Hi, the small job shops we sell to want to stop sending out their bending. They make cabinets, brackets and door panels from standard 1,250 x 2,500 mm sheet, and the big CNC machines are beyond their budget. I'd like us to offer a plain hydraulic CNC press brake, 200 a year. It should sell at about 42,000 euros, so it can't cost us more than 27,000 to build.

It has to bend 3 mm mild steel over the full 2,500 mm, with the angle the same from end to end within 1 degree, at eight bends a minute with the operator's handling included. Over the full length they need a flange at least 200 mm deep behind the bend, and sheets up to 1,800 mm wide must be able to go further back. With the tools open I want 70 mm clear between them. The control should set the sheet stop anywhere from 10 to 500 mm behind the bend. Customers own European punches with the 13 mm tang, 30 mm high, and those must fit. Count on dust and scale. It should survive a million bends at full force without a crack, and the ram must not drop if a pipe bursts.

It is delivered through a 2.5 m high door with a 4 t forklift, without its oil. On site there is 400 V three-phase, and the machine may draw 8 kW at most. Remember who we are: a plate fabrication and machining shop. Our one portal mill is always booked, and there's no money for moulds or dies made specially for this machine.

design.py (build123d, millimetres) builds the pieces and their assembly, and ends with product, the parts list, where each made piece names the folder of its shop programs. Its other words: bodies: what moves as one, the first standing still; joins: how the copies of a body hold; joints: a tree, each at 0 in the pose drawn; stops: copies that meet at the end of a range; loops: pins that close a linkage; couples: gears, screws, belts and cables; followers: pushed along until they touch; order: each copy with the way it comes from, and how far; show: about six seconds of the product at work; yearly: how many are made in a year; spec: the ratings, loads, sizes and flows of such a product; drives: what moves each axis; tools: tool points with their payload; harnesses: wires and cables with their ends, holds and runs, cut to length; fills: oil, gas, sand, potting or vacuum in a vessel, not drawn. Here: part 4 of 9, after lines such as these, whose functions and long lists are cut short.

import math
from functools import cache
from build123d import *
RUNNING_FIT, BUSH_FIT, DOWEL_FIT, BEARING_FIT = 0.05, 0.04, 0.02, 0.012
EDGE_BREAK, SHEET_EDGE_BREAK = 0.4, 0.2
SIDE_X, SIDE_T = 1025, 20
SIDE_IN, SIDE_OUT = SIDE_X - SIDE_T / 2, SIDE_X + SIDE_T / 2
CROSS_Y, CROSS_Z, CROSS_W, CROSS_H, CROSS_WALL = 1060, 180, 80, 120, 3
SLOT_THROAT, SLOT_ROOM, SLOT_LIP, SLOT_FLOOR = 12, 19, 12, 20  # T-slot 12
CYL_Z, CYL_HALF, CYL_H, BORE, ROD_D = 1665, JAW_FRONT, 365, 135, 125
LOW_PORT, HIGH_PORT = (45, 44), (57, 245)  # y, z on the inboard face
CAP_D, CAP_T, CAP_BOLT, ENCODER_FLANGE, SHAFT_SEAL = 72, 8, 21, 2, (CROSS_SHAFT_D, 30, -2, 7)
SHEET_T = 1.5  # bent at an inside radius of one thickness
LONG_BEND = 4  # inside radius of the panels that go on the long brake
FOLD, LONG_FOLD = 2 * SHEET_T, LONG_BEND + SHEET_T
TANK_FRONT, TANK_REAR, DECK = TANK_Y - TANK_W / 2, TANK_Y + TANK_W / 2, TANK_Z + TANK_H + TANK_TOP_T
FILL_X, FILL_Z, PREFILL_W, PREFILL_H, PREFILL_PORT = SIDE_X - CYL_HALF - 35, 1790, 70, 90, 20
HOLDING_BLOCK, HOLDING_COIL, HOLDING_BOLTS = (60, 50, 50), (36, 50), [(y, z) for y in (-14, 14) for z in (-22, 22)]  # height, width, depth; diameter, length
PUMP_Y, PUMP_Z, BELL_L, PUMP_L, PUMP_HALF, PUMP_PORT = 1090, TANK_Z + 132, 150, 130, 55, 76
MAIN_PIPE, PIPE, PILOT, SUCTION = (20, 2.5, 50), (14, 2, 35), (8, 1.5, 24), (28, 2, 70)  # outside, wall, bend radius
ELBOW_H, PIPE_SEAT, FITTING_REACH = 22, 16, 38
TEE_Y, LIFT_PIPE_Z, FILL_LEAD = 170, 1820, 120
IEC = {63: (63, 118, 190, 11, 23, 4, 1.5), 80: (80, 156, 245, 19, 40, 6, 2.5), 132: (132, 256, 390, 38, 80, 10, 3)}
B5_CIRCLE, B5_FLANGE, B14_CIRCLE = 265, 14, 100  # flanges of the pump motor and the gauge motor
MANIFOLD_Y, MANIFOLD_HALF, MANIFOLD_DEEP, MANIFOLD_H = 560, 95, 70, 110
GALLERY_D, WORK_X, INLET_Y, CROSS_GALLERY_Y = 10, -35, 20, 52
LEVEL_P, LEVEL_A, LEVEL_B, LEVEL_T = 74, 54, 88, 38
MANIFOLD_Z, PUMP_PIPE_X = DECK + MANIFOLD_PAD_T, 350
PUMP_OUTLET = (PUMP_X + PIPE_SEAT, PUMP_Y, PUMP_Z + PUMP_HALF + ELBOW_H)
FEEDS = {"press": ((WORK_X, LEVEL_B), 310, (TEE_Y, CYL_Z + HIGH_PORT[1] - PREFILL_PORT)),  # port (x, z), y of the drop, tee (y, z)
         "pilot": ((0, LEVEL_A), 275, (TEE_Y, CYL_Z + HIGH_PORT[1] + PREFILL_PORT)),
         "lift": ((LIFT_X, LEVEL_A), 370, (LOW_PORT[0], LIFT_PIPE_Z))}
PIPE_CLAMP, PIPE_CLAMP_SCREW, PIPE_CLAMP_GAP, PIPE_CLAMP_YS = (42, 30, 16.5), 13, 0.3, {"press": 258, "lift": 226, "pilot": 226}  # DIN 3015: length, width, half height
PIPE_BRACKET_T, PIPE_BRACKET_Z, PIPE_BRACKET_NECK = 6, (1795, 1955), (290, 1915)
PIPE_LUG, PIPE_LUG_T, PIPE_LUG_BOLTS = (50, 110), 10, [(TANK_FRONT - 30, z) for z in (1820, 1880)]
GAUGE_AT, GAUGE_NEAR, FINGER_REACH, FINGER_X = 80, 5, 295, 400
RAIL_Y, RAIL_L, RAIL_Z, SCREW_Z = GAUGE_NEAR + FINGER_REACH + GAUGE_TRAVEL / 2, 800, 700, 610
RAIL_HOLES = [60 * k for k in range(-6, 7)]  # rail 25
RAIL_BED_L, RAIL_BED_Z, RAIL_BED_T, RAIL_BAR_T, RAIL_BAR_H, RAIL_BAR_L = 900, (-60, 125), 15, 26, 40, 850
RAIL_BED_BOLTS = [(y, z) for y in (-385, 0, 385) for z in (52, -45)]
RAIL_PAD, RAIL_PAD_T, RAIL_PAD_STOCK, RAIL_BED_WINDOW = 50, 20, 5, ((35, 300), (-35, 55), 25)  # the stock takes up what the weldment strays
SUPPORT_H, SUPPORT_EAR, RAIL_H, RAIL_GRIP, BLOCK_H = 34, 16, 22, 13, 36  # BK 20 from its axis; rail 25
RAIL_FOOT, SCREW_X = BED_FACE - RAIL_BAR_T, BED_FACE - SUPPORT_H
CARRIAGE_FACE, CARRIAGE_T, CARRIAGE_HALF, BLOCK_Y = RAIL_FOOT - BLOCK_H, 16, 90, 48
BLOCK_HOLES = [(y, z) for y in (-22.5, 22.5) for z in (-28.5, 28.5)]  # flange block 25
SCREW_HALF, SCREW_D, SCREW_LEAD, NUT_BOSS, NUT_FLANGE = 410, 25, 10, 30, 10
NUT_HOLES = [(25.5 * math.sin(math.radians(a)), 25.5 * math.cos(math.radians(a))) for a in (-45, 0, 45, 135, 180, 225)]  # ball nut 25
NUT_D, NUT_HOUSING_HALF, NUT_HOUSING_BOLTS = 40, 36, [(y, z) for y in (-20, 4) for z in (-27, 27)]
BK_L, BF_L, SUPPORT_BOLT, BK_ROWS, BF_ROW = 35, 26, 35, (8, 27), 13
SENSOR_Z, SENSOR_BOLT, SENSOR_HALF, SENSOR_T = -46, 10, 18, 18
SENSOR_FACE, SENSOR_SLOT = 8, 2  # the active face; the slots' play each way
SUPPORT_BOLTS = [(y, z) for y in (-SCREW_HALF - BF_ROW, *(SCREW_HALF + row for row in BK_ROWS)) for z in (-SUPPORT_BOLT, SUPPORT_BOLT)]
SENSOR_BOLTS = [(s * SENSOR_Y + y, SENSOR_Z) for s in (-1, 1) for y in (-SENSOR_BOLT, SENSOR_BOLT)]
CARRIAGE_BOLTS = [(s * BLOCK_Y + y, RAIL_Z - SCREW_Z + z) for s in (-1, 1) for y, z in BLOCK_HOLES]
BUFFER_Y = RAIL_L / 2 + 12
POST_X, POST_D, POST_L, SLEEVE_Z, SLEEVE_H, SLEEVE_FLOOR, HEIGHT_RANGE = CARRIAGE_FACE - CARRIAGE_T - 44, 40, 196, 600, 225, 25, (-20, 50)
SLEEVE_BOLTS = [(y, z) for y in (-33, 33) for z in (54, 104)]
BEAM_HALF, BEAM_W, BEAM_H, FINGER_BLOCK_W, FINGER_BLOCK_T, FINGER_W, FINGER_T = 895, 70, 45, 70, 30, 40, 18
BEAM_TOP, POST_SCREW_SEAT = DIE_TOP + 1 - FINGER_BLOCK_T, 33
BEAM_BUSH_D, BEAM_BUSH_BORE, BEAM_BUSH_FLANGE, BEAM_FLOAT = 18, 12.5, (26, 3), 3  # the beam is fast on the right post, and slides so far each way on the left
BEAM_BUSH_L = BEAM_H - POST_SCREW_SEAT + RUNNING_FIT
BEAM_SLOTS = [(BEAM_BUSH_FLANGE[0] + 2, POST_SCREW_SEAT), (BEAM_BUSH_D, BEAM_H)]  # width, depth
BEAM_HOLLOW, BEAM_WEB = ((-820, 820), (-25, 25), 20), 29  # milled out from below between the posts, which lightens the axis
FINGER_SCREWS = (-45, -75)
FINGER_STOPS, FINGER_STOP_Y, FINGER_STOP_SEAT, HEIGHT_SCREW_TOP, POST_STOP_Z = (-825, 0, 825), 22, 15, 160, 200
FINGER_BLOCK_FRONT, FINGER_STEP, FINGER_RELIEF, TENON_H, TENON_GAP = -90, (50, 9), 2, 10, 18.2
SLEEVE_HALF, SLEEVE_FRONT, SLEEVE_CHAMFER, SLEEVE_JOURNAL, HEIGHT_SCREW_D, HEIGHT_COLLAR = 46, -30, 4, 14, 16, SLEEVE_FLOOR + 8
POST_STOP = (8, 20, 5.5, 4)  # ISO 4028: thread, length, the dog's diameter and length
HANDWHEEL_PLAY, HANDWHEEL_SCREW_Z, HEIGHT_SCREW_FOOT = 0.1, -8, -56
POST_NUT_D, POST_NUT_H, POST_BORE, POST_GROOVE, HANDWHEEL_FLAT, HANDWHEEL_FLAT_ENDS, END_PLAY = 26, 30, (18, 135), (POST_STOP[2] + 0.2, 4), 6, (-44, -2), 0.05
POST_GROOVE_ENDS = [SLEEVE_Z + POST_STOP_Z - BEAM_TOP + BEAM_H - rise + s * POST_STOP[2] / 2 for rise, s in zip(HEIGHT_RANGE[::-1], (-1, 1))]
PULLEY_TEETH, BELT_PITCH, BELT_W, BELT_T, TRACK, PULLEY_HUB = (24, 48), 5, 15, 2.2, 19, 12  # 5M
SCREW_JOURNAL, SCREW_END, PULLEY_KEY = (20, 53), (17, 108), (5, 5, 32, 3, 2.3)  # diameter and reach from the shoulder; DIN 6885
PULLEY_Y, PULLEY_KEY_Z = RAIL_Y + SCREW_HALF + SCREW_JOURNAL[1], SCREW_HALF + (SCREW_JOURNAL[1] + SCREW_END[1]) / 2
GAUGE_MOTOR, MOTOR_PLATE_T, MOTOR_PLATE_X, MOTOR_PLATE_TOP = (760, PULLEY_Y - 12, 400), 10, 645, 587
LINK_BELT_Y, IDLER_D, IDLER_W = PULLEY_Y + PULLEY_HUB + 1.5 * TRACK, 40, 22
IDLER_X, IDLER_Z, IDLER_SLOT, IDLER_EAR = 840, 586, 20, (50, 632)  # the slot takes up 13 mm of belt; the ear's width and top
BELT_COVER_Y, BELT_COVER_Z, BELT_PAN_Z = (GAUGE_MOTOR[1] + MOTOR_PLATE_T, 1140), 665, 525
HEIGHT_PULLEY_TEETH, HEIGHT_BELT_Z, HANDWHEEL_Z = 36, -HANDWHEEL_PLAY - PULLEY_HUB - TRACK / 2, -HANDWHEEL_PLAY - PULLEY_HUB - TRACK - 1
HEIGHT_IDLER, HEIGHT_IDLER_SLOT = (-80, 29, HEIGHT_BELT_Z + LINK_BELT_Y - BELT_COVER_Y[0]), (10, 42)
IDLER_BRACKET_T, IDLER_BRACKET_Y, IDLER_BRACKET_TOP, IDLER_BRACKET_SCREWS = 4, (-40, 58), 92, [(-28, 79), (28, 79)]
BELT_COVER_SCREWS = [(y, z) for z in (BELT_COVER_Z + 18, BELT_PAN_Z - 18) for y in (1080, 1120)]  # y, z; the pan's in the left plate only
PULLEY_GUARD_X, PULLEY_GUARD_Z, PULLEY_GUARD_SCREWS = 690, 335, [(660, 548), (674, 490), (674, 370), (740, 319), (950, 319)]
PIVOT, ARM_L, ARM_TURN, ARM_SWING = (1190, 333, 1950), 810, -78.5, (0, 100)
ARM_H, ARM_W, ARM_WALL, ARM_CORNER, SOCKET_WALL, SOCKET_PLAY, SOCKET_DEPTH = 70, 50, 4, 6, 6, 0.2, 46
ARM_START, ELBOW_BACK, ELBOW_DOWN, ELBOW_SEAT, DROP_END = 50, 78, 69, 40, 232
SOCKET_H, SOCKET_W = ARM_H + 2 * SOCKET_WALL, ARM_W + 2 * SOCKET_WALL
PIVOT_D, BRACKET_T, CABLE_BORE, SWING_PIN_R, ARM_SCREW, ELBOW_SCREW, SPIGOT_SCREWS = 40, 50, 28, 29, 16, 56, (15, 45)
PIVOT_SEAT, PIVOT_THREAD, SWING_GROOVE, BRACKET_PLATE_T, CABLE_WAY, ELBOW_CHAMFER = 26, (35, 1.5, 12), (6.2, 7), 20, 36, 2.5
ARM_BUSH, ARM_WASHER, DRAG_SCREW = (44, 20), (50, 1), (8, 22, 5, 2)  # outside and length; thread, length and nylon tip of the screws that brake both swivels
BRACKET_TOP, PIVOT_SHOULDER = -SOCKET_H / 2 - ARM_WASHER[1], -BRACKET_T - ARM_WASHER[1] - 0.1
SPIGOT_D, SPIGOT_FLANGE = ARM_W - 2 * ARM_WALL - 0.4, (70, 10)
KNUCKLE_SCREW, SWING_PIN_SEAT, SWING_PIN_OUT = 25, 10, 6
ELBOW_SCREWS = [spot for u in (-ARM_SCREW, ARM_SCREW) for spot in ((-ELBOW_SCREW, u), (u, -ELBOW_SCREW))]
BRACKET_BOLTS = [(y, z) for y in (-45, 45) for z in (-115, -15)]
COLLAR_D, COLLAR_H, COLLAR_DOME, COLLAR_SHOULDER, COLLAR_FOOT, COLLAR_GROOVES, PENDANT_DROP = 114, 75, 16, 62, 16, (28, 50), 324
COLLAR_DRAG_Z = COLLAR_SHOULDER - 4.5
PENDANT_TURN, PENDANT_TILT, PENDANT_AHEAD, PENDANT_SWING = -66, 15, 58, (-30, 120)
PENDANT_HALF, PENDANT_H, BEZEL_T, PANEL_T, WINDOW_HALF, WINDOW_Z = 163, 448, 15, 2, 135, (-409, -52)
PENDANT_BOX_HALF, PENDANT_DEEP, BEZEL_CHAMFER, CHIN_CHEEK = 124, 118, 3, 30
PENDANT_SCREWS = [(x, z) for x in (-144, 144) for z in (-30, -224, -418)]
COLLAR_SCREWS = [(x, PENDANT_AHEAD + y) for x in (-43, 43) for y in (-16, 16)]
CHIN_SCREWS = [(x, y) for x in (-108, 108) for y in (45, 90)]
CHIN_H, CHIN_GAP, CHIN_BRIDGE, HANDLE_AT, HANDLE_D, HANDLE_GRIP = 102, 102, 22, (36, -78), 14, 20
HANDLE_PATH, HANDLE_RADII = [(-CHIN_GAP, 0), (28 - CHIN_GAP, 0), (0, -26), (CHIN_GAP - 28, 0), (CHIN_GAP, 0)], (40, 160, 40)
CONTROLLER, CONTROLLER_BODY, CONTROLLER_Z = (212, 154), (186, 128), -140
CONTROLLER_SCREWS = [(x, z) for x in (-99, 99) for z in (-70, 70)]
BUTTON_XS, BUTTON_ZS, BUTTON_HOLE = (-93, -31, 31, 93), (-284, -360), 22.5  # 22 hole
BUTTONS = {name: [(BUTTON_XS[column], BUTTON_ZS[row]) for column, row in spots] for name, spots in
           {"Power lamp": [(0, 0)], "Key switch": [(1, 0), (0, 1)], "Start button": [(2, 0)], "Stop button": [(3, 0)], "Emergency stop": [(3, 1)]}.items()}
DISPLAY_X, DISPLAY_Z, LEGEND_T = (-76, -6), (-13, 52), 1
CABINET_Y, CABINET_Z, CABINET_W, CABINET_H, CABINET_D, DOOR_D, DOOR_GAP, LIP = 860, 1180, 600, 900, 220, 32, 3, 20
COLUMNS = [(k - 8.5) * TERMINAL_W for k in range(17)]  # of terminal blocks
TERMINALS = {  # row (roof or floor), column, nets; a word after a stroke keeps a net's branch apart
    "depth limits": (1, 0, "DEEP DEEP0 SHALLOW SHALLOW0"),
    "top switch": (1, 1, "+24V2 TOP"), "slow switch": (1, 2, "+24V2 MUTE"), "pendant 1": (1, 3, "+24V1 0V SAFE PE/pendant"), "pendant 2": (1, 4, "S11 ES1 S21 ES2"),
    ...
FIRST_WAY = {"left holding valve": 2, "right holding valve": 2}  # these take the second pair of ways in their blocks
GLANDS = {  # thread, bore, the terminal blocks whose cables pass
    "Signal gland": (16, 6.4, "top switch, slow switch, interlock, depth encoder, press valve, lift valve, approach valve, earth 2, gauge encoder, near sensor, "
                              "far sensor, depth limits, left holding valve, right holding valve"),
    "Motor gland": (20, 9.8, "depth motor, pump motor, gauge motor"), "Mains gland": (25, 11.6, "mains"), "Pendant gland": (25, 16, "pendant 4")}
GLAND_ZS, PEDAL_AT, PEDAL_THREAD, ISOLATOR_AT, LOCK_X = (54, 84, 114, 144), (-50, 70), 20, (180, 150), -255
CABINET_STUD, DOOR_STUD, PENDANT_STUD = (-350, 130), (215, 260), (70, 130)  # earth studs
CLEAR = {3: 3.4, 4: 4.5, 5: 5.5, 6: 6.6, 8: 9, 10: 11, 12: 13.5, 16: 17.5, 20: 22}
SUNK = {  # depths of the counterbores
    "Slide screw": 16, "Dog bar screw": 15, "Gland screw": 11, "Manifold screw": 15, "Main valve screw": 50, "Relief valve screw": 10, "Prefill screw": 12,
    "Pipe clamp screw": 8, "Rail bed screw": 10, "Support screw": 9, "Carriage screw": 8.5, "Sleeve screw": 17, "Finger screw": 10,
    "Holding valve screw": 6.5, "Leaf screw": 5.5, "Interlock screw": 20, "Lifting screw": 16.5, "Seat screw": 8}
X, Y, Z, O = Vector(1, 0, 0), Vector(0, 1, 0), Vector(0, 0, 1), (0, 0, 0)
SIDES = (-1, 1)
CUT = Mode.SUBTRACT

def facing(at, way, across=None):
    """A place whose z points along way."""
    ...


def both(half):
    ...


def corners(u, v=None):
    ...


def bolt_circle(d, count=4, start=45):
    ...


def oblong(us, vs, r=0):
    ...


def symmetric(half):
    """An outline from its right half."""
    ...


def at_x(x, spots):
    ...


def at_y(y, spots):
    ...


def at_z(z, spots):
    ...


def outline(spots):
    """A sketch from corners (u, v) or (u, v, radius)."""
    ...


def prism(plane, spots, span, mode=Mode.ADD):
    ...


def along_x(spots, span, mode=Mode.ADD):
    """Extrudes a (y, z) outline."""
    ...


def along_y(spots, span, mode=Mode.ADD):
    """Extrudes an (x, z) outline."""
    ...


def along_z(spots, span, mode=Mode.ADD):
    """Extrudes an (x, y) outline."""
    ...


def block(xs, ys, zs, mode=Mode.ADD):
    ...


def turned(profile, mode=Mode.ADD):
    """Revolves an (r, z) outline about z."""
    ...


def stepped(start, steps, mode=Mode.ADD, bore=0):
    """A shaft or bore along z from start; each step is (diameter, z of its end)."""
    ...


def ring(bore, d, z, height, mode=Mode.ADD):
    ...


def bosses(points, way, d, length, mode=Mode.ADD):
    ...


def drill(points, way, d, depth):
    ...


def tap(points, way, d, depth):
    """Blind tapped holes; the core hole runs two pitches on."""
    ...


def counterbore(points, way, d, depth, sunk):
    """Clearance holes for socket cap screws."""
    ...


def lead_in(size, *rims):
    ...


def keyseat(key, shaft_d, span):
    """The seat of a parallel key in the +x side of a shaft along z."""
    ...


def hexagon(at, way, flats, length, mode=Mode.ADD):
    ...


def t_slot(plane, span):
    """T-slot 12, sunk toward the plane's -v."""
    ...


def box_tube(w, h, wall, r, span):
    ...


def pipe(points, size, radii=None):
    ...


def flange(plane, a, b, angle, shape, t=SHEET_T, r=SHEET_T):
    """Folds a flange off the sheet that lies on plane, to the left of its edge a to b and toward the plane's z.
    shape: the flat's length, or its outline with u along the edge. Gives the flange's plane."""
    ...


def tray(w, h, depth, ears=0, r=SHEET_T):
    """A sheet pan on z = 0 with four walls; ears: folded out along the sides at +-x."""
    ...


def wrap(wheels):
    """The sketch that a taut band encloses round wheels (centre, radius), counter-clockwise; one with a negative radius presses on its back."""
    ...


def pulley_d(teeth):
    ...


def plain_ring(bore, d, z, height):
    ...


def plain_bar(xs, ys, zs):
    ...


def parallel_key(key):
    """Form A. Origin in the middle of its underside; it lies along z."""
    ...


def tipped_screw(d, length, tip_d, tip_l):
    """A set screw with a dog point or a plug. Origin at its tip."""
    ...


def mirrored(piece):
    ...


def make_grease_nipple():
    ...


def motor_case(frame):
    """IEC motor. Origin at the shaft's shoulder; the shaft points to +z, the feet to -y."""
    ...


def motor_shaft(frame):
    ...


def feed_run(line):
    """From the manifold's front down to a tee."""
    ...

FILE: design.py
def pipe_run(name):
    """A pipe's corners, measured from its first end, and its size."""
    valve, port = SIDE_X - CYL_HALF - PREFILL_W - ELBOW_H, SIDE_X - CYL_HALF - HOLDING_BLOCK[2] - ELBOW_H
    inlet, tank, top = (MANIFOLD_Y + INLET_Y, MANIFOLD_Z + LEVEL_P), TANK_FRONT - PIPE_SEAT, CYL_Z + HIGH_PORT[1]
    across = [(PIPE_SEAT, TEE_Y, 0), (valve, TEE_Y, 0), (valve, HIGH_PORT[0] + PIPE_SEAT, 0)]
    points, size = {
        "Press pipe": (across, PIPE),
        "Pilot pipe": (across, PILOT),
        "Lift pipe": ([(PIPE_SEAT, 0, LIFT_PIPE_Z), (port, 0, LIFT_PIPE_Z), (port, 0, CYL_Z + LOW_PORT[1] + PIPE_SEAT)], PIPE),
        "Press feed": (feed_run("press"), PIPE),
        "Pilot feed": (feed_run("pilot"), PILOT),
        "Lift feed": (feed_run("lift"), PIPE),
        "Pump pipe": ([PUMP_OUTLET, *at_x(PUMP_PIPE_X, [PUMP_OUTLET[1:], (PUMP_Y, inlet[1]), inlet]), (MANIFOLD_HALF + ELBOW_H + PIPE_SEAT, *inlet)], MAIN_PIPE),
        "Fill pipe": (at_x(0, [(tank, FILL_Z), (tank - FILL_LEAD, FILL_Z), (tank - FILL_LEAD - (top - FILL_Z), top), (HIGH_PORT[0] + PREFILL_W / 2, top)]), SUCTION),
    }[name]
    return [Vector(p) - Vector(points[0]) for p in points], size


def bent_pipe(name):
    with BuildPart() as part:
        pipe(*pipe_run(name))
    return part.part


def make_press_pipe():
    return bent_pipe("Press pipe")


def make_pilot_pipe():
    return bent_pipe("Pilot pipe")


def make_lift_pipe():
    return bent_pipe("Lift pipe")


def make_press_feed():
    return bent_pipe("Press feed")


def make_pilot_feed():
    return bent_pipe("Pilot feed")


def make_lift_feed():
    return bent_pipe("Lift feed")


def make_pump_pipe():
    return bent_pipe("Pump pipe")


def make_fill_pipe():
    return bent_pipe("Fill pipe")


def clamp_half(size):
    """Origin on the pipe, which runs along y."""
    length, width, height = PIPE_CLAMP
    with BuildPart() as part:
        along_z(oblong(both(length / 2), both(width / 2), 3), (PIPE_CLAMP_GAP, height))
        drill([(0, -width / 2, 0)], Y, size[0], width)
        counterbore([(x, 0, height) for x in both(PIPE_CLAMP_SCREW)], -Z, 6, height, SUNK["Pipe clamp screw"])
    return part.part


def make_pipe_clamp():
    return clamp_half(PIPE)


def make_pilot_clamp():
    return clamp_half(PILOT)


def make_pipe_bracket():
    """Steadies the three feeds beside their tees. Origin on the floor under the bend line, in the face that carries the clamps."""
    (foot, top), (neck_y, neck_z), front = PIPE_BRACKET_Z, PIPE_BRACKET_NECK, min(PIPE_CLAMP_YS.values()) - PIPE_CLAMP[1] / 2
    with BuildPart() as part:
        along_x([(front, foot, 4), (TANK_FRONT - 10, foot, 4), (TANK_FRONT - 10, foot + PIPE_LUG[1], 4), (neck_y, neck_z, 20), (front + PIPE_CLAMP[1], top, 4), (front, top, 4)],
                (-PIPE_BRACKET_T, 0))
        drill([(0, y, FEEDS[line][2][1] + z) for line, y in PIPE_CLAMP_YS.items() for z in both(PIPE_CLAMP_SCREW)], -X, 6, PIPE_BRACKET_T)
        drill(at_x(0, PIPE_LUG_BOLTS), -X, CLEAR[8], PIPE_BRACKET_T)
    return part.part


def make_pipe_lug():
    """Welded to the tank's front. Origin as for the bracket."""
    foot, top, front = PIPE_BRACKET_Z[0], PIPE_BRACKET_Z[0] + PIPE_LUG[1], TANK_FRONT - PIPE_LUG[0]
    with BuildPart() as part:
        along_x([(front, foot, 6), (TANK_FRONT, foot), (TANK_FRONT, top), (front, top, 6)], (0, PIPE_LUG_T))
        drill(at_x(0, PIPE_LUG_BOLTS), X, 8, PIPE_LUG_T)
    return part.part


def make_suction_pipe():
    return plain_ring(SUCTION[0] - 2 * SUCTION[1], SUCTION[0], 0, PUMP_Y - PUMP_HALF - TANK_REAR - PIPE_SEAT)


# ======== Back gauge

def rail_bed(sensors):
    """Origin on its inboard face, level with the ball screw, in the middle of the travel."""
    (near, far), zs, r = RAIL_BED_WINDOW
    with BuildPart() as part:
        block((0, RAIL_BED_T), both(RAIL_BED_L / 2), RAIL_BED_Z)
        for ys in ((-far, -near), (near, far)):
            along_x(oblong(ys, zs, r), (0, RAIL_BED_T), CUT)
        counterbore(at_x(0, RAIL_BED_BOLTS), X, 10, RAIL_BED_T, SUNK["Rail bed screw"])
        drill(at_x(0, SUPPORT_BOLTS), X, 8, RAIL_BED_T)
        if sensors:
            tap(at_x(0, SENSOR_BOLTS), X, 4, 10)
    return part.part


def make_right_rail_bed():
    return rail_bed(sensors=True)


def make_left_rail_bed():
    return mirrored(rail_bed(sensors=False))


def make_rail_bar():
    """Rail bed 25. Origin under the rail, which runs along y."""
    with BuildPart() as part:
        block(both(RAIL_BAR_H / 2), both(RAIL_BAR_L / 2), (-RAIL_BAR_T, 0))
        tap([(0, y, 0) for y in RAIL_HOLES + list(both(BUFFER_Y))], -Z, 6, 15)
    return part.part


RAIL_SECTION = symmetric([(11.5, 0), (11.5, 7), (7.5, 11), (7.5, 14), (11.5, 17), (11.5, 20), (9.5, RAIL_H)])


def make_rail():
    with BuildPart() as part:
        along_y(RAIL_SECTION, both(RAIL_L / 2))
        drill([(0, y, 0) for y in RAIL_HOLES], Z, 7, RAIL_H)
        drill([(0, y, RAIL_GRIP) for y in RAIL_HOLES], Z, 11, RAIL_H)
    return part.part


def make_rail_block():
    with BuildPart() as part:
        along_y(symmetric([(24, 5.5), (24, 22), (35, 22), (35, BLOCK_H)]), both(29))
        block(both(23.5), both(42), (5.5, 35))
        along_y(symmetric([(11.55, 0), (11.55, 7.02), (7.55, 11.02), (7.55, 13.97), (11.55, 16.97), (11.55, 20.02), (9.52, 22.05)]), both(42), CUT)
        drill([(z, y, 22) for y, z in BLOCK_HOLES], Z, 8, 14)
        add(facing((23.5, 35.5, 28), X) * make_grease_nipple())
    return part.part


def make_buffer():
    with BuildPart() as part:
        ring(CLEAR[6], 24, 0, 30)
        drill([(0, 0, RAIL_GRIP)], Z, 11, RAIL_H)
    return part.part


def make_ball_screw():
    """Screw end 20 toward +z."""
    with BuildPart() as part:
        stepped(-SCREW_HALF - BF_L - 27, [(10, -SCREW_HALF - BF_L), (SCREW_JOURNAL[0], -SCREW_HALF), (SCREW_D, SCREW_HALF),
                                          *[(d, SCREW_HALF + reach) for d, reach in (SCREW_JOURNAL, SCREW_END)]])
        keyseat(PULLEY_KEY, SCREW_END[0], [PULLEY_KEY_Z + z for z in both(PULLEY_KEY[2] / 2)])
    return part.part

def make_ball_nut():
    """Origin on the flange's seat."""
    with BuildPart() as part:
        stepped(-2 * NUT_BOSS, [(NUT_D - 0.03, 0), (62, NUT_FLANGE)], bore=SCREW_D + 0.1)
        block(both(24), both(31), both(2 * NUT_BOSS), Mode.INTERSECT)
        drill(at_z(0, NUT_HOLES), Z, CLEAR[6], NUT_FLANGE)
        add(Location(O, 22.5) * facing((0, -30.5, NUT_FLANGE / 2), -Y) * make_grease_nipple())
    return part.part


def support_unit(length, rows):
    """Origin on the axis at the screw's shoulder; the base lies toward -x."""
    along_z([(-SUPPORT_H, -44), (SUPPORT_EAR, -44), (SUPPORT_EAR, -27), (26, -27), (26, 27), (SUPPORT_EAR, 27), (SUPPORT_EAR, 44), (-SUPPORT_H, 44)], (END_PLAY, length))
    drill([O], Z, SCREW_JOURNAL[0] + 0.04, length)
    counterbore([(SUPPORT_EAR, y, z) for y in both(SUPPORT_BOLT) for z in rows], -X, 8, SUPPORT_EAR + SUPPORT_H, SUNK["Support screw"])


def make_fixed_support():
    with BuildPart() as part:
        support_unit(BK_L, BK_ROWS)
    return part.part


def make_floating_support():
    with BuildPart() as part:
        support_unit(BF_L, [BF_ROW])
        drill(at_z(BF_L, corners(CAP_BOLT)), -Z, 5, 12)
    return part.part


def make_screw_locknut():
    with BuildPart() as part:
        along_z(oblong(both(15), both(15), 5), (0, 14))
        drill([O], Z, SCREW_JOURNAL[0], 14)
    return part.part


def pulley(teeth, bore, tracks, key=None):
    """The hub stands on z = 0."""
    d = pulley_d(teeth)
    with BuildPart() as part:
        along_z([p for k in range(teeth) for sunk, at in ((0, 0), (0, 0.4), (4.2, 0.55), (4.2, 0.85)) for p in bolt_circle(d - sunk, 1, 360 * (k + at) / teeth)],
                (PULLEY_HUB, PULLEY_HUB + tracks * TRACK))
        stepped(0, [(34, PULLEY_HUB)])
        for k in range(tracks + 1):
            ring(0, d + 7, PULLEY_HUB - 1 + k * TRACK, 2)
        drill([O], Z, bore, 60)
        drill([(0, 0, PULLEY_HUB / 2)], X, 5, 20)
        if key:
            block(both(key[0] / 2), (0, bore / 2 + key[1] + 0.3), (0, 60), CUT)
    return part.part


def make_screw_pulley():
    return pulley(PULLEY_TEETH[1], SCREW_END[0], 2, (PULLEY_KEY[0], PULLEY_KEY[1] - PULLEY_KEY[3]))


def make_pulley_key():
    return parallel_key(PULLEY_KEY)


def make_motor_pulley():
    return pulley(PULLEY_TEETH[0], IEC[80][3], 1, IEC[80][5:])


def belt(wheels):
    with BuildPart() as part:
        extrude(wrap([(at, r + BELT_T) for at, r in wheels]), BELT_W / 2, both=True)
        extrude(wrap(wheels), BELT_W / 2, both=True, mode=CUT)
    return part.part


def make_link_belt():
    r = pulley_d(PULLEY_TEETH[1]) / 2
    return belt([(O, r), ((2 * SCREW_X, 0), r), ((SCREW_X + IDLER_X, SCREW_Z - IDLER_Z), -IDLER_D / 2 - BELT_T)])


def make_motor_belt():
    centres = [O, (math.hypot(SCREW_X - GAUGE_MOTOR[0], SCREW_Z - GAUGE_MOTOR[2]), 0)]
    return belt([(at, pulley_d(teeth) / 2) for at, teeth in zip(centres, PULLEY_TEETH)])


def make_idler_stud():
    """Origin on the motor plate."""
    seat = LINK_BELT_Y - BELT_COVER_Y[0] - IDLER_W / 2
    with BuildPart() as part:
        stepped(-24, [(10, 0), (20, seat - 0.1), (15, seat + IDLER_W + 0.1), (20, seat + IDLER_W + 3)])
        hexagon(O, Z, 22, 20)
    return part.part


def make_idler_roller():
    return plain_ring(15 + RUNNING_FIT, IDLER_D, LINK_BELT_Y - BELT_COVER_Y[0] - IDLER_W / 2, IDLER_W)


def make_gauge_motor_case():
    return motor_case(80)


def make_gauge_motor_shaft():
    return motor_shaft(80)


def make_motor_plate():
    """Takes an IEC 80 B14 motor and the idler in slots, which tension the belts. Origin on the motor's axis; +x points inboard, +y up."""
    x0, _, z0 = GAUGE_MOTOR
    wall, edge, foot, top = x0 - SIDE_IN, x0 - MOTOR_PLATE_X, CROSS_Z + CROSS_H / 2 - z0, MOTOR_PLATE_TOP - z0
    (near, far), ear = [x0 - IDLER_X + u for u in both(IDLER_EAR[0] / 2)], IDLER_EAR[1] - z0
    slots = [((0, 0), 40.25, 3), ((x0 - IDLER_X, IDLER_Z - z0), CLEAR[10] / 2, IDLER_SLOT), *[(spot, CLEAR[6] / 2, 3) for spot in bolt_circle(B14_CIRCLE)]]
    with BuildPart() as part:
        along_z([(wall, foot + 20), (wall + 20, foot), (edge, foot), (edge, top, 5), (far, top, 5), (far, ear, 10), (near, ear, 10), (near, top, 5), (wall, top)],
                (0, MOTOR_PLATE_T))
        for (x, y), r, play in slots:
            along_z(oblong((x - r, x + r), (y - r - play, y + r + play), r), (0, MOTOR_PLATE_T), CUT)
        drill([(x0 - x, z - z0, 0) for x, z in PULLEY_GUARD_SCREWS], Z, 6, MOTOR_PLATE_T)
    return part.part


def make_carriage():
    """Origin on the ball screw's axis; the rail lies toward +x."""
    face, rail = CARRIAGE_FACE - SCREW_X, RAIL_Z - SCREW_Z
    with BuildPart() as part:
        block((face - CARRIAGE_T, face), both(CARRIAGE_HALF), (-40, rail + 40))
        counterbore(at_x(face - CARRIAGE_T, CARRIAGE_BOLTS + NUT_HOUSING_BOLTS), X, 8, CARRIAGE_T, SUNK["Carriage screw"])
        drill([(face, y, SLEEVE_Z - SCREW_Z + z) for y, z in SLEEVE_BOLTS], -X, 8, CARRIAGE_T)
    return part.part


def make_nut_housing():
    """Nut housing 25. Origin on the ball screw's axis."""
    face = CARRIAGE_FACE - SCREW_X
    with BuildPart() as part:
        block((face, -face), both(NUT_BOSS), both(NUT_HOUSING_HALF))
        drill([(0, -NUT_BOSS, 0)], Y, NUT_D, 2 * NUT_BOSS)
        tap(at_y(NUT_BOSS, NUT_HOLES), -Y, 6, 14)
        tap(at_x(face, NUT_HOUSING_BOLTS), X, 8, 15)
    return part.part


def make_post_sleeve():
    """Origin on the post's axis, at its underside."""
    back = CARRIAGE_FACE - CARRIAGE_T - POST_X
    with BuildPart() as part:
        block((SLEEVE_FRONT, back), both(SLEEVE_HALF), (0, SLEEVE_H))
        chamfer(part.edges().filter_by(Axis.Z).group_by(Axis.X)[0], SLEEVE_CHAMFER)
        stepped(0, [(SLEEVE_JOURNAL, SLEEVE_FLOOR), (POST_D, SLEEVE_H)], CUT)
        drill([(0, 0, POST_STOP_Z)], -X, POST_STOP[0], -SLEEVE_FRONT)
        counterbore(at_x(SLEEVE_FRONT, SLEEVE_BOLTS), X, 8, back - SLEEVE_FRONT, SUNK["Sleeve screw"])
        tap(at_x(SLEEVE_FRONT, IDLER_BRACKET_SCREWS), X, 6, 14)
    return part.part


def make_post():
    (bore, depth), (width, sunk) = POST_BORE, POST_GROOVE
    with BuildPart() as part:
        stepped(-POST_L, [(POST_D - RUNNING_FIT, 0)])
        stepped(-POST_L, [(POST_NUT_D, POST_NUT_H - POST_L), (bore, depth - POST_L)], CUT)
        lead_in(1, (POST_D, 0), (POST_D, -POST_L), (POST_NUT_D, -POST_L))
        tap([O], -Z, 12, 26)
        along_x(oblong(both(width / 2), POST_GROOVE_ENDS, width / 2), (-POST_D, sunk - POST_D / 2), CUT)
    return part.part


def make_post_stop():
    return tipped_screw(*POST_STOP)


def make_post_nut():
    with BuildPart() as part:
        ring(HEIGHT_SCREW_D, POST_NUT_D + BUSH_FIT, 0, POST_NUT_H)
        lead_in(1, (POST_NUT_D, POST_NUT_H))
    return part.part


def make_height_screw():
    """Origin on the sleeve's underside."""
    journal = SLEEVE_JOURNAL - RUNNING_FIT
    with BuildPart() as part:
        stepped(HEIGHT_SCREW_FOOT, [(journal, SLEEVE_FLOOR), (30, HEIGHT_COLLAR), (HEIGHT_SCREW_D - 3, HEIGHT_COLLAR + 5), (HEIGHT_SCREW_D, HEIGHT_SCREW_TOP)])
        lead_in(1.2, (journal, HEIGHT_SCREW_FOOT), (HEIGHT_SCREW_D, HEIGHT_SCREW_TOP))
        block((HANDWHEEL_FLAT, journal), both(journal), HANDWHEEL_FLAT_ENDS, CUT)
    return part.part


def make_height_pulley():
    return pulley(HEIGHT_PULLEY_TEETH, SLEEVE_JOURNAL, 1)


def make_height_belt():
    r = pulley_d(HEIGHT_PULLEY_TEETH) / 2
    return belt([(O, r), ((2 * POST_X, 0), r), ((2 * POST_X + HEIGHT_IDLER[0], HEIGHT_IDLER[1]), -IDLER_D / 2 - BELT_T)])


def make_idler_bracket():
    """Its slot takes up 10 mm of the height belt. Origin as for the right post sleeve."""
    (x, _, z), (front, rear), t, r = HEIGHT_IDLER, IDLER_BRACKET_Y, IDLER_BRACKET_T, CLEAR[10] / 2
    fold = SLEEVE_FRONT - 2 * t
    with BuildPart() as part:
        along_z([(x - 18, front, 6), (fold, front), (fold, rear), (x - 18, rear, 6)], (z, z + t))
        flange(Plane.XY.offset(z), (fold, rear), (fold, front), 90, IDLER_BRACKET_TOP - z - 2 * t, t, t)
        along_z(oblong((x - r, x + r), (HEIGHT_IDLER_SLOT[0] - r, HEIGHT_IDLER_SLOT[1] + r), r), (z, z + t), CUT)
        drill(at_x(SLEEVE_FRONT, IDLER_BRACKET_SCREWS), -X, CLEAR[6], t)
    return part.part


def make_handwheel():
    with BuildPart() as part:
        turned([(7, 0), (15, 0), (15, -16), (40, -16, 5), (40, -30, 5), (29, -30, 3), (28, -24), (7, -24)])
        drill([(0, 0, HANDWHEEL_SCREW_Z)], X, 5, 16)
        bosses([(0, 33, -26)], -Z, 12, 44)
    return part.part


def beam_slot(width):
    """Over the left post."""
    return oblong([x - POST_X for x in both(width / 2 + BEAM_FLOAT)], both(width / 2), width / 2 - 0.5)


def make_gauge_beam():
    """Origin in the middle of its top."""
    with BuildPart() as part:
        block(both(BEAM_HALF), both(BEAM_W / 2), (-BEAM_H, 0))
        t_slot(Plane.YZ, both(BEAM_HALF))
        along_z(oblong(*BEAM_HOLLOW), (-BEAM_H, -BEAM_WEB), CUT)
        counterbore([(POST_X, 0, 0)], -Z, 12, BEAM_H, POST_SCREW_SEAT)
        for width, depth in BEAM_SLOTS:
            along_z(beam_slot(width), (-depth, 0), CUT)
        drill([(x, FINGER_STOP_Y, 0) for x in FINGER_STOPS], -Z, 8 - DOWEL_FIT, FINGER_STOP_SEAT)
    return part.part


def make_beam_bush():
    """The left post's screw clamps it, and leaves the beam free to slide under its flange. Origin on the post."""
    with BuildPart() as part:
        stepped(0, [(BEAM_BUSH_D - RUNNING_FIT, BEAM_BUSH_L), (BEAM_BUSH_FLANGE[0], BEAM_BUSH_L + BEAM_BUSH_FLANGE[1])], bore=BEAM_BUSH_BORE)
    return part.part


def make_finger_block():
    with BuildPart() as part:
        block(both(FINGER_BLOCK_W / 2), (FINGER_BLOCK_FRONT, BEAM_W / 2), (0, FINGER_BLOCK_T))
        for s in SIDES:  # tenons on either side of the T-bolt's neck
            block(sorted((s * TENON_GAP / 2, s * FINGER_BLOCK_W / 2)), both(SLOT_THROAT / 2 - RUNNING_FIT), (-TENON_H, 0))
        drill([O], Z, CLEAR[10], FINGER_BLOCK_T)
        drill([(0, y, 0) for y in FINGER_SCREWS], Z, 10, FINGER_BLOCK_T)
    return part.part


def make_finger():
    """Its tip and its step are the two stops; a round groove relieves the step's root. Origin over the beam's slot."""
    step, tip = FINGER_STEP[0] - FINGER_REACH, FINGER_STEP[1]
    with BuildPart() as part:
        along_x([(-FINGER_REACH, 0), (-28, 0), (-28, FINGER_T), (step, FINGER_T), (step, tip), (-FINGER_REACH, tip)], both(FINGER_W / 2))
        drill([(-FINGER_W / 2, step - FINGER_RELIEF, tip)], X, 2 * FINGER_RELIEF, FINGER_W)
        counterbore([(0, y, FINGER_T) for y in FINGER_SCREWS], -Z, 10, FINGER_T, SUNK["Finger screw"])
    return part.part


def make_clamp_lever():
    with BuildPart() as part:
        stepped(0, [(24, 34)])
        along_x([(8, 20), (75, 38, 3), (75, 47, 3), (8, 33)], both(6))
        drill([O], Z, 10, 26)
    return part.part


def make_gauge_sensor():
    with BuildPart() as part:
        block(both(8), both(SENSOR_HALF), (0, SENSOR_T))
        drill([(8, 0, SENSOR_T - SENSOR_FACE / 2 - 1)], -X, SENSOR_FACE, 0.2)
        for y in both(SENSOR_BOLT):
            along_z(oblong(both(CLEAR[4] / 2), [y + v for v in both(CLEAR[4] / 2 + SENSOR_SLOT)], CLEAR[4] / 2), (0, SENSOR_T), CUT)
    return part.part


def make_belt_cover():
    """Origin under its top, over the bend line. Notches drop over the ball screws and the idler's stud."""
    half, front, rear = SIDE_IN - FOLD, BELT_COVER_Y[0] + LONG_FOLD, BELT_COVER_Y[1] - LONG_FOLD
    apron, arch = BELT_COVER_Z - LONG_BEND - MOTOR_PLATE_TOP - 2, BELT_COVER_Z - LONG_BEND - SCREW_Z - 20
    notches = [spot for u in (half - SCREW_X, half - IDLER_X, half + SCREW_X) for spot in ((u - 20, apron), (u - 20, arch, 20), (u + 20, arch, 20), (u + 20, apron))]
    with BuildPart() as part:
        block(both(half), (front, rear), (0, SHEET_T))
        flange(Plane.XY, (-half, rear), (half, rear), -90, BELT_COVER_Z - LONG_BEND - BELT_PAN_Z, r=LONG_BEND)
        flange(Plane.XY, (half, front), (-half, front), -90, [(0, 0), (0, apron), *notches, (2 * half, apron), (2 * half, 0)], r=LONG_BEND)
        flange(Plane.XY, (-half, front + 4), (-half, rear - 4), 90, 28)
        flange(Plane.XY, (half, rear - 4), (half, front + 4), 90, 28)
        drill([(-SIDE_IN, y, z - BELT_COVER_Z) for y, z in BELT_COVER_SCREWS[:2]], X, CLEAR[6], 2 * SIDE_IN)
    return part.part


def make_belt_pan():
    """Closes the belt cover from below. Origin on its underside, over the bend line."""
    left, right, front, rear = FOLD - SIDE_IN, PULLEY_GUARD_X - 1, BELT_COVER_Y[0] + LONG_FOLD, BELT_COVER_Y[1] - LONG_FOLD
    with BuildPart() as part:
        block((left, right), (front, rear), (0, SHEET_T))
        flange(Plane.XY, (right, front), (left, front), 90, MOTOR_PLATE_TOP - BELT_PAN_Z - LONG_FOLD, r=LONG_BEND)
        flange(Plane.XY, (left, front + 4), (left, rear - 4), -90, 28)
        drill([(-SIDE_IN, y, z - BELT_PAN_Z) for y, z in BELT_COVER_SCREWS[2:]], X, CLEAR[6], SHEET_T)
        drill([(x, BELT_COVER_Y[0], z - BELT_PAN_Z) for x, z in PULLEY_GUARD_SCREWS[:1]], Y, CLEAR[6], SHEET_T)
    return part.part


def make_pulley_guard():
    """Encloses the motor's belt under the belt cover. Origin on the floor, in the motor plate's rear face."""
    depth = BELT_COVER_Y[1] - BELT_COVER_Y[0]
    face, left, right, foot, top = Plane.XZ.offset(-depth), PULLEY_GUARD_X + FOLD, SIDE_IN - FOLD, PULLEY_GUARD_Z + FOLD, BELT_PAN_Z - 1
    with BuildPart() as part:
        prism(face, oblong((left, right), (foot, top)), (0, SHEET_T))
        for a, b in (((left, foot), (left, top)), ((right, foot), (left, foot))):
            wall = flange(face, a, b, 90, depth - 2 * FOLD)
            flange(wall, (0, depth - 2 * FOLD), (math.dist(a, b), depth - 2 * FOLD), -90, 25)
        drill(at_y(0, PULLEY_GUARD_SCREWS[1:]), Y, CLEAR[6], SHEET_T)
    return part.part


# ======== Pendant

def swing_groove(swing, z, depth):
    """The groove in which a stop pin of 6 swings; its ends are angles from +x."""
    half = SWING_GROOVE[0] / 2
    revolve(Location(O, swing[0]) * (Plane.XZ * outline(oblong((SWING_PIN_R - half, SWING_PIN_R + half), (z, z + depth)))), Axis.Z, swing[1] - swing[0], mode=CUT)
    drill(at_z(z, [bolt_circle(2 * SWING_PIN_R, 1, a)[0] for a in swing]), Z, 2 * half, depth)


def tube_socket(w, h):
    return oblong(both(w / 2 + SOCKET_PLAY), both(h / 2 + SOCKET_PLAY), ARM_CORNER)


def make_bracket_plate():
    """Origin on the pivot, level with the arm's middle"""
    wall = SIDE_OUT - PIVOT[0]
    with BuildPart() as part:
        along_x(oblong(both(62), (-135, 5), 8), (wall, wall + BRACKET_PLATE_T))
        drill(at_x(wall, BRACKET_BOLTS), X, CLEAR[12], BRACKET_PLATE_T)
    return part.part


def make_arm_bracket():
    """Origin as for its plate"""
    root, top = SIDE_OUT - PIVOT[0] + BRACKET_PLATE_T, BRACKET_TOP
    with BuildPart() as part:
        along_z([(root, -30), (-70, -30, 30), (-42, -42, 30), (42, -42, 40), (42, 42, 40), (-42, 42, 30), (-70, 30, 30), (root, 30)], (top - BRACKET_T, top))
        drill([(0, 0, top)], -Z, ARM_BUSH[0], BRACKET_T)
        lead_in(1, (ARM_BUSH[0], top))
        drill([(0, 0, top - BRACKET_T / 2)], X, DRAG_SCREW[0], BRACKET_T)
        swing_groove([ARM_TURN + a for a in ARM_SWING], top - SWING_GROOVE[1], SWING_GROOVE[1])
    return part.part


def make_arm_bush():
    with BuildPart() as part:
        ring(PIVOT_D, ARM_BUSH[0] + BUSH_FIT, -ARM_BUSH[1], ARM_BUSH[1])
        chamfer(part.edges().filter_by(GeomType.CIRCLE), 0.6)
    return part.part


def make_arm_washer():
    return plain_ring(PIVOT_D + 0.2, ARM_WASHER[0], 0, ARM_WASHER[1])


def make_drag_screw():
    return tipped_screw(*DRAG_SCREW)


def make_arm_knuckle():
    half, end = SOCKET_W / 2, ARM_START + SOCKET_DEPTH
    with BuildPart() as part:
        along_z([(-half, -half, 30), (end, -half), (end, half), (-half, half, 30)], both(SOCKET_H / 2))
        along_x(tube_socket(ARM_W, ARM_H), (ARM_START, end), CUT)
        drill([(0, 0, -SOCKET_H / 2)], Z, PIVOT_D, PIVOT_SEAT)
        drill([(0, 0, -SOCKET_H / 2)], Z, CABLE_WAY + 1, SOCKET_H - 10)
        drill([(0, 0, 10)], X, CABLE_WAY, ARM_START)
        drill([(SWING_PIN_R, 0, -SOCKET_H / 2)], Z, 6 - DOWEL_FIT, SWING_PIN_SEAT)
        drill([(ARM_START + KNUCKLE_SCREW, half, z) for z in both(ARM_SCREW)], -Y, CLEAR[5], SOCKET_WALL)
    return part.part


def make_arm_pivot():
    """Origin on the knuckle's underside."""
    (d, _, length), shoulder = PIVOT_THREAD, PIVOT_SHOULDER
    with BuildPart() as part:
        stepped(shoulder - length, [(d, shoulder - 3), (d - 2.2, shoulder), (PIVOT_D - RUNNING_FIT, 0), (PIVOT_D + BUSH_FIT, PIVOT_SEAT)], bore=CABLE_BORE)
        lead_in(1, (d, shoulder - length), (PIVOT_D, PIVOT_SEAT), (CABLE_BORE, shoulder - length), (CABLE_BORE, PIVOT_SEAT))
    return part.part


def make_pivot_nut():
    with BuildPart() as part:
        ring(35, 52, -8, 8)
        with PolarLocations(26, 4):
            Box(4, 5, 16, mode=CUT)
    return part.part


def arm_tube(length, holes):
    with BuildPart() as part:
        box_tube(ARM_H, ARM_W, ARM_WALL, ARM_CORNER, (0, length))
        for x, z, d in holes:
            drill([(x, ARM_W / 2, z)], -Y, d, ARM_WALL)
    return part.part


def make_arm_tube():
    length = ARM_L - ARM_START - ELBOW_SEAT
    return arm_tube(length, [(x, z, 5) for x in both(ARM_SCREW) for z in (KNUCKLE_SCREW, length - ELBOW_SCREW + ELBOW_SEAT)])


def make_drop_tube():
    length = DROP_END - ELBOW_SEAT
    return arm_tube(length, [(x, DROP_END - ELBOW_SCREW, 5) for x in both(ARM_SCREW)] + [(0, z, CLEAR[6]) for z in SPIGOT_SCREWS])


def make_arm_elbow():
    """Origin where the tubes' axes cross."""
    h = SOCKET_H / 2
    with BuildPart() as part:
        along_y([(-ELBOW_BACK, h), (-14, h, 12), (h, -10, 12), (h, -ELBOW_DOWN), (-h, -ELBOW_DOWN), (-h, -h, 6.5), (-ELBOW_BACK, -h)], both(SOCKET_W / 2))
        chamfer(part.faces().filter_by(Axis.Y).edges(), ELBOW_CHAMFER)
        along_x(tube_socket(ARM_W, ARM_H), (-ELBOW_BACK, -ELBOW_SEAT), CUT)
        along_z(tube_socket(ARM_H, ARM_W), (-ELBOW_DOWN, -ELBOW_SEAT), CUT)
        drill([(-ELBOW_SEAT, 0, -6)], X, CABLE_WAY + 1, ELBOW_SEAT + 16)
        drill([(-6, 0, -ELBOW_SEAT)], Z, CABLE_WAY, ELBOW_SEAT - 6)
        drill(at_y(SOCKET_W / 2, ELBOW_SCREWS), -Y, CLEAR[5], SOCKET_WALL)
    return part.part


def make_swivel_spigot():
    """Origin at the drop tube's lower end; the pendant hangs on its flange."""
    seat, (rim, t) = DROP_END - PENDANT_DROP + COLLAR_SHOULDER, SPIGOT_FLANGE
    with BuildPart() as part:
        stepped(seat - t, [(rim, seat), (SPIGOT_D, 60)], bore=CABLE_BORE)
        lead_in(1.5, (SPIGOT_D, 60), (CABLE_BORE, 60), (CABLE_BORE, seat - t))
        drill([(0, 0, z) for z in SPIGOT_SCREWS], Y, 6, SPIGOT_D)
        swing_groove([PENDANT_TURN - ARM_TURN - 90 + a for a in PENDANT_SWING], seat - t, t)  # the collar's pin stands at its front
    return part.part


def collar_blank():
    """As turned, before its foot is cut aslant."""
    with BuildPart() as part:
        turned([(0, -COLLAR_FOOT), (COLLAR_D / 2, -COLLAR_FOOT), (COLLAR_D / 2, COLLAR_H, 6), (46, COLLAR_H + 2, 2),
                (38, COLLAR_H + COLLAR_DOME, 8), (0, COLLAR_H + COLLAR_DOME)])
        stepped(-COLLAR_FOOT, [(SPIGOT_FLANGE[0] + 1, COLLAR_SHOULDER), (SPIGOT_D + 0.1, COLLAR_H + COLLAR_DOME)], CUT)
        for z in COLLAR_GROOVES:
            ring(COLLAR_D - 2, COLLAR_D + 2, z, 3, CUT)
    return part.part


def make_swivel_collar():
    """Origin on the axis, on the pendant's sloping roof."""
    roof = Plane(Location(O, (-PENDANT_TILT, 0, 0)))
    with BuildPart() as part:
        add(collar_blank())
        split(bisect_by=roof)
        tap([roof.from_local_coords((x, y - PENDANT_AHEAD)) for x, y in COLLAR_SCREWS], roof.z_dir, 6, 17)
        drill([(0, -SWING_PIN_R, COLLAR_SHOULDER)], Z, 6 - DOWEL_FIT, SWING_PIN_SEAT)
        drill([(0, 0, COLLAR_DRAG_Z)], Y, DRAG_SCREW[0], COLLAR_D / 2)
    return part.part


def make_pendant_bezel():
    """Origin in the middle of its upper front edge, as for the panel."""
    with BuildPart() as part:
        block(both(PENDANT_HALF), (0, BEZEL_T), (-PENDANT_H, 0))
        chamfer(part.edges().group_by(Axis.Y)[0].sort_by(Axis.Z)[1:], BEZEL_CHAMFER)
        along_y(oblong(both(WINDOW_HALF), WINDOW_Z, 5), (0, BEZEL_T), CUT)
        front, *_, back = part.faces().sort_by(Axis.Y)
        chamfer([*front.inner_wires()[0].edges(), *back.outer_wire().edges()], EDGE_BREAK)
        tap(at_y(BEZEL_T, PENDANT_SCREWS), -Y, 5, 10)
    return part.part


def make_pendant_panel():
    span = (BEZEL_T, BEZEL_T + PANEL_T)
    with BuildPart() as part:
        block(both(PENDANT_HALF - 3), span, (-PENDANT_H, 0))
        block(both(CONTROLLER_BODY[0] / 2 + 0.5), span, [CONTROLLER_Z + z for z in both(CONTROLLER_BODY[1] / 2 + 0.5)], CUT)
        drill(at_y(BEZEL_T, PENDANT_SCREWS), Y, CLEAR[5], PANEL_T)
        drill([(x, BEZEL_T, CONTROLLER_Z + z) for x, z in CONTROLLER_SCREWS], Y, CLEAR[4], PANEL_T)
        drill(at_y(BEZEL_T, [spot for spots in BUTTONS.values() for spot in spots]), Y, BUTTON_HOLE, PANEL_T)
    return part.part


def make_pendant_box():
    """Origin in the middle of its back; +z points to the panel, +y up."""
    depth = PENDANT_DEEP - BEZEL_T - PANEL_T
    with BuildPart() as part:
        tray(2 * PENDANT_BOX_HALF, PENDANT_H, depth, ears=32)
        drill([(x, PENDANT_H / 2 + z, depth) for x, z in PENDANT_SCREWS], -Z, CLEAR[5], SHEET_T)
        drill([(x, PENDANT_H / 2, PENDANT_DEEP - y) for x, y in COLLAR_SCREWS], -Y, CLEAR[6], SHEET_T)
        drill([(0, PENDANT_H / 2, PENDANT_DEEP - PENDANT_AHEAD)], -Y, 45, SHEET_T)
        drill(at_z(0, [PENDANT_STUD]), Z, 6, SHEET_T)
        drill([(x, -PENDANT_H / 2, PENDANT_DEEP - y) for x, y in CHIN_SCREWS], Y, CLEAR[6], SHEET_T)
    return part.part


def chin_arch():
    """The opening between the foot's legs, seen at half the pendant's tilt."""
    return symmetric([(CHIN_GAP, -2 * CHIN_H), (CHIN_GAP, -62), (CHIN_GAP - 10, -CHIN_BRIDGE, 22)])


def make_pendant_foot():
    """Its face stands upright under the tilted bezel, and its two legs carry the handle."""
    tilt = math.radians(PENDANT_TILT)
    toe = (CHIN_H * math.sin(tilt), -CHIN_H * math.cos(tilt))
    with BuildPart() as part:
        along_x([(0, 0), (*toe, 5), (PENDANT_DEEP, toe[1] + (PENDANT_DEEP - toe[0]) * math.tan(tilt), 5), (PENDANT_DEEP, 0)], both(PENDANT_HALF))
        along_z(symmetric([(PENDANT_HALF, 0), (PENDANT_HALF, CHIN_CHEEK), (PENDANT_BOX_HALF, PENDANT_DEEP)]), (-CHIN_H, 0), Mode.INTERSECT)
        prism(Plane.XZ.rotated((PENDANT_TILT / 2, 0, 0)), chin_arch(), both(2 * PENDANT_DEEP), CUT)
        tap(at_z(0, CHIN_SCREWS), -Z, 6, 17)
        for s in SIDES:
            counterbore([(s * PENDANT_HALF, *HANDLE_AT)], X * -s, 6, PENDANT_HALF - CHIN_GAP, PENDANT_HALF - CHIN_GAP - HANDLE_GRIP)
    return part.part


def make_pendant_handle():
    with BuildPart() as part:
        pipe(HANDLE_PATH, (HANDLE_D, 0, 0), HANDLE_RADII)
        for s in SIDES:
            tap([(s * CHIN_GAP, 0, 0)], X * -s, 6, 13)
    return part.part


def make_controller():
    """Origin on the panel; its face looks to -y."""
    with BuildPart() as part:
        along_y(oblong(both(CONTROLLER[0] / 2), both(CONTROLLER[1] / 2), 5), (-10, 0))
        along_y(oblong(both(CONTROLLER[0] / 2 - 6), both(CONTROLLER[1] / 2 - 6), 3), (-10, -9), CUT)
        block(both(CONTROLLER_BODY[0] / 2), (0, 45), both(CONTROLLER_BODY[1] / 2))
        along_y(oblong((-84, 2), (-20, 58), 3), (-10, -9))
        block(DISPLAY_X, (-10, -8), DISPLAY_Z, CUT)
        keys = [(x, z, 8, 6) for x in (-76, -53, -30, -7) for z in (-31, -52)] + [(x, z, 7, 6) for x in (32, 53, 74) for z in (48, 30, 12, -6, -24)]
        for x, z, w, h in keys + [(36, -53, 11, 7), (69, -53, 11, 7)]:
            along_y(oblong((x - w, x + w), (z - h, z + h), 3), (-10.5, -9))
        drill(at_y(0, CONTROLLER_SCREWS), -Y, 4, 7.5)
    return part.part


def make_controller_display():
    return plain_bar(DISPLAY_X, (-9.5, -8), DISPLAY_Z)


def panel_device(front):
    """22 device: origin on the panel's face; front is the head's outline."""
    turned([(0, -48), (10, -48), (10, -16), (11, -16), (11, 0), *front])


def make_push_button():
    with BuildPart() as part:
        panel_device([(14.5, 0), (14.5, 11, 2), (11.5, 11), (11.5, 13, 1), (0, 13)])
    return part.part


def make_power_lamp():
    with BuildPart() as part:
        panel_device([(14.5, 0), (14.5, 14, 7), (0, 14)])
    return part.part


def make_key_switch():
    with BuildPart() as part:
        panel_device([(14.5, 0), (14.5, 11, 2), (10, 11), (10, 20), (0, 20)])
        along_x([(-4, 20), (4, 20), (4, 26), (11, 29), (11, 46, 6), (-11, 46, 6), (-11, 29), (-4, 26)], both(1.2))
        along_z(symmetric([(3, -58), (4, -32), (10, -28), (10, -7, 6)]), (38, 40))  # the spare key hangs on it
    return part.part


def make_emergency_stop():
    with BuildPart() as part:
        panel_device([(14.5, 0), (14.5, 20), (20, 22), (20, 34, 7), (0, 36)])
    return part.part


def make_stop_legend():
    return plain_ring(BUTTON_HOLE, 62, 0, LEGEND_T)


def make_legend_plate():
    with BuildPart() as part:
        along_z(oblong(both(16), (-16, 38), 2), (0, LEGEND_T))
        drill([O], Z, BUTTON_HOLE, LEGEND_T)
    return part.part

def make_button_nut():
    return plain_ring(22, 29, 0, 7)


# ======== Cabinet and rear gate

def gland_spots(name):
    """(x, y, z) on the cabinet's roof or floor, in staggered rows."""
    blocks = [(*TERMINALS[block][:2], FIRST_WAY.get(block, 0)) for block in GLANDS[name][2].split(", ")]
    return [(COLUMNS[column], row * CABINET_H / 2, GLAND_ZS[column % 2 + first]) for row, column, first in blocks]


def shell(depth):
    """Back and sides of the cabinet or its door, with lips folded in."""
    x, y, rise = CABINET_W / 2 - FOLD, CABINET_H / 2, depth - 2 * FOLD
    block(both(x), both(y), (0, SHEET_T))
    for s in SIDES:
        flange(flange(Plane.XY, (s * x, s * y), (s * x, -s * y), 90, rise), (0, rise), (CABINET_H, rise), 90, LIP - FOLD)
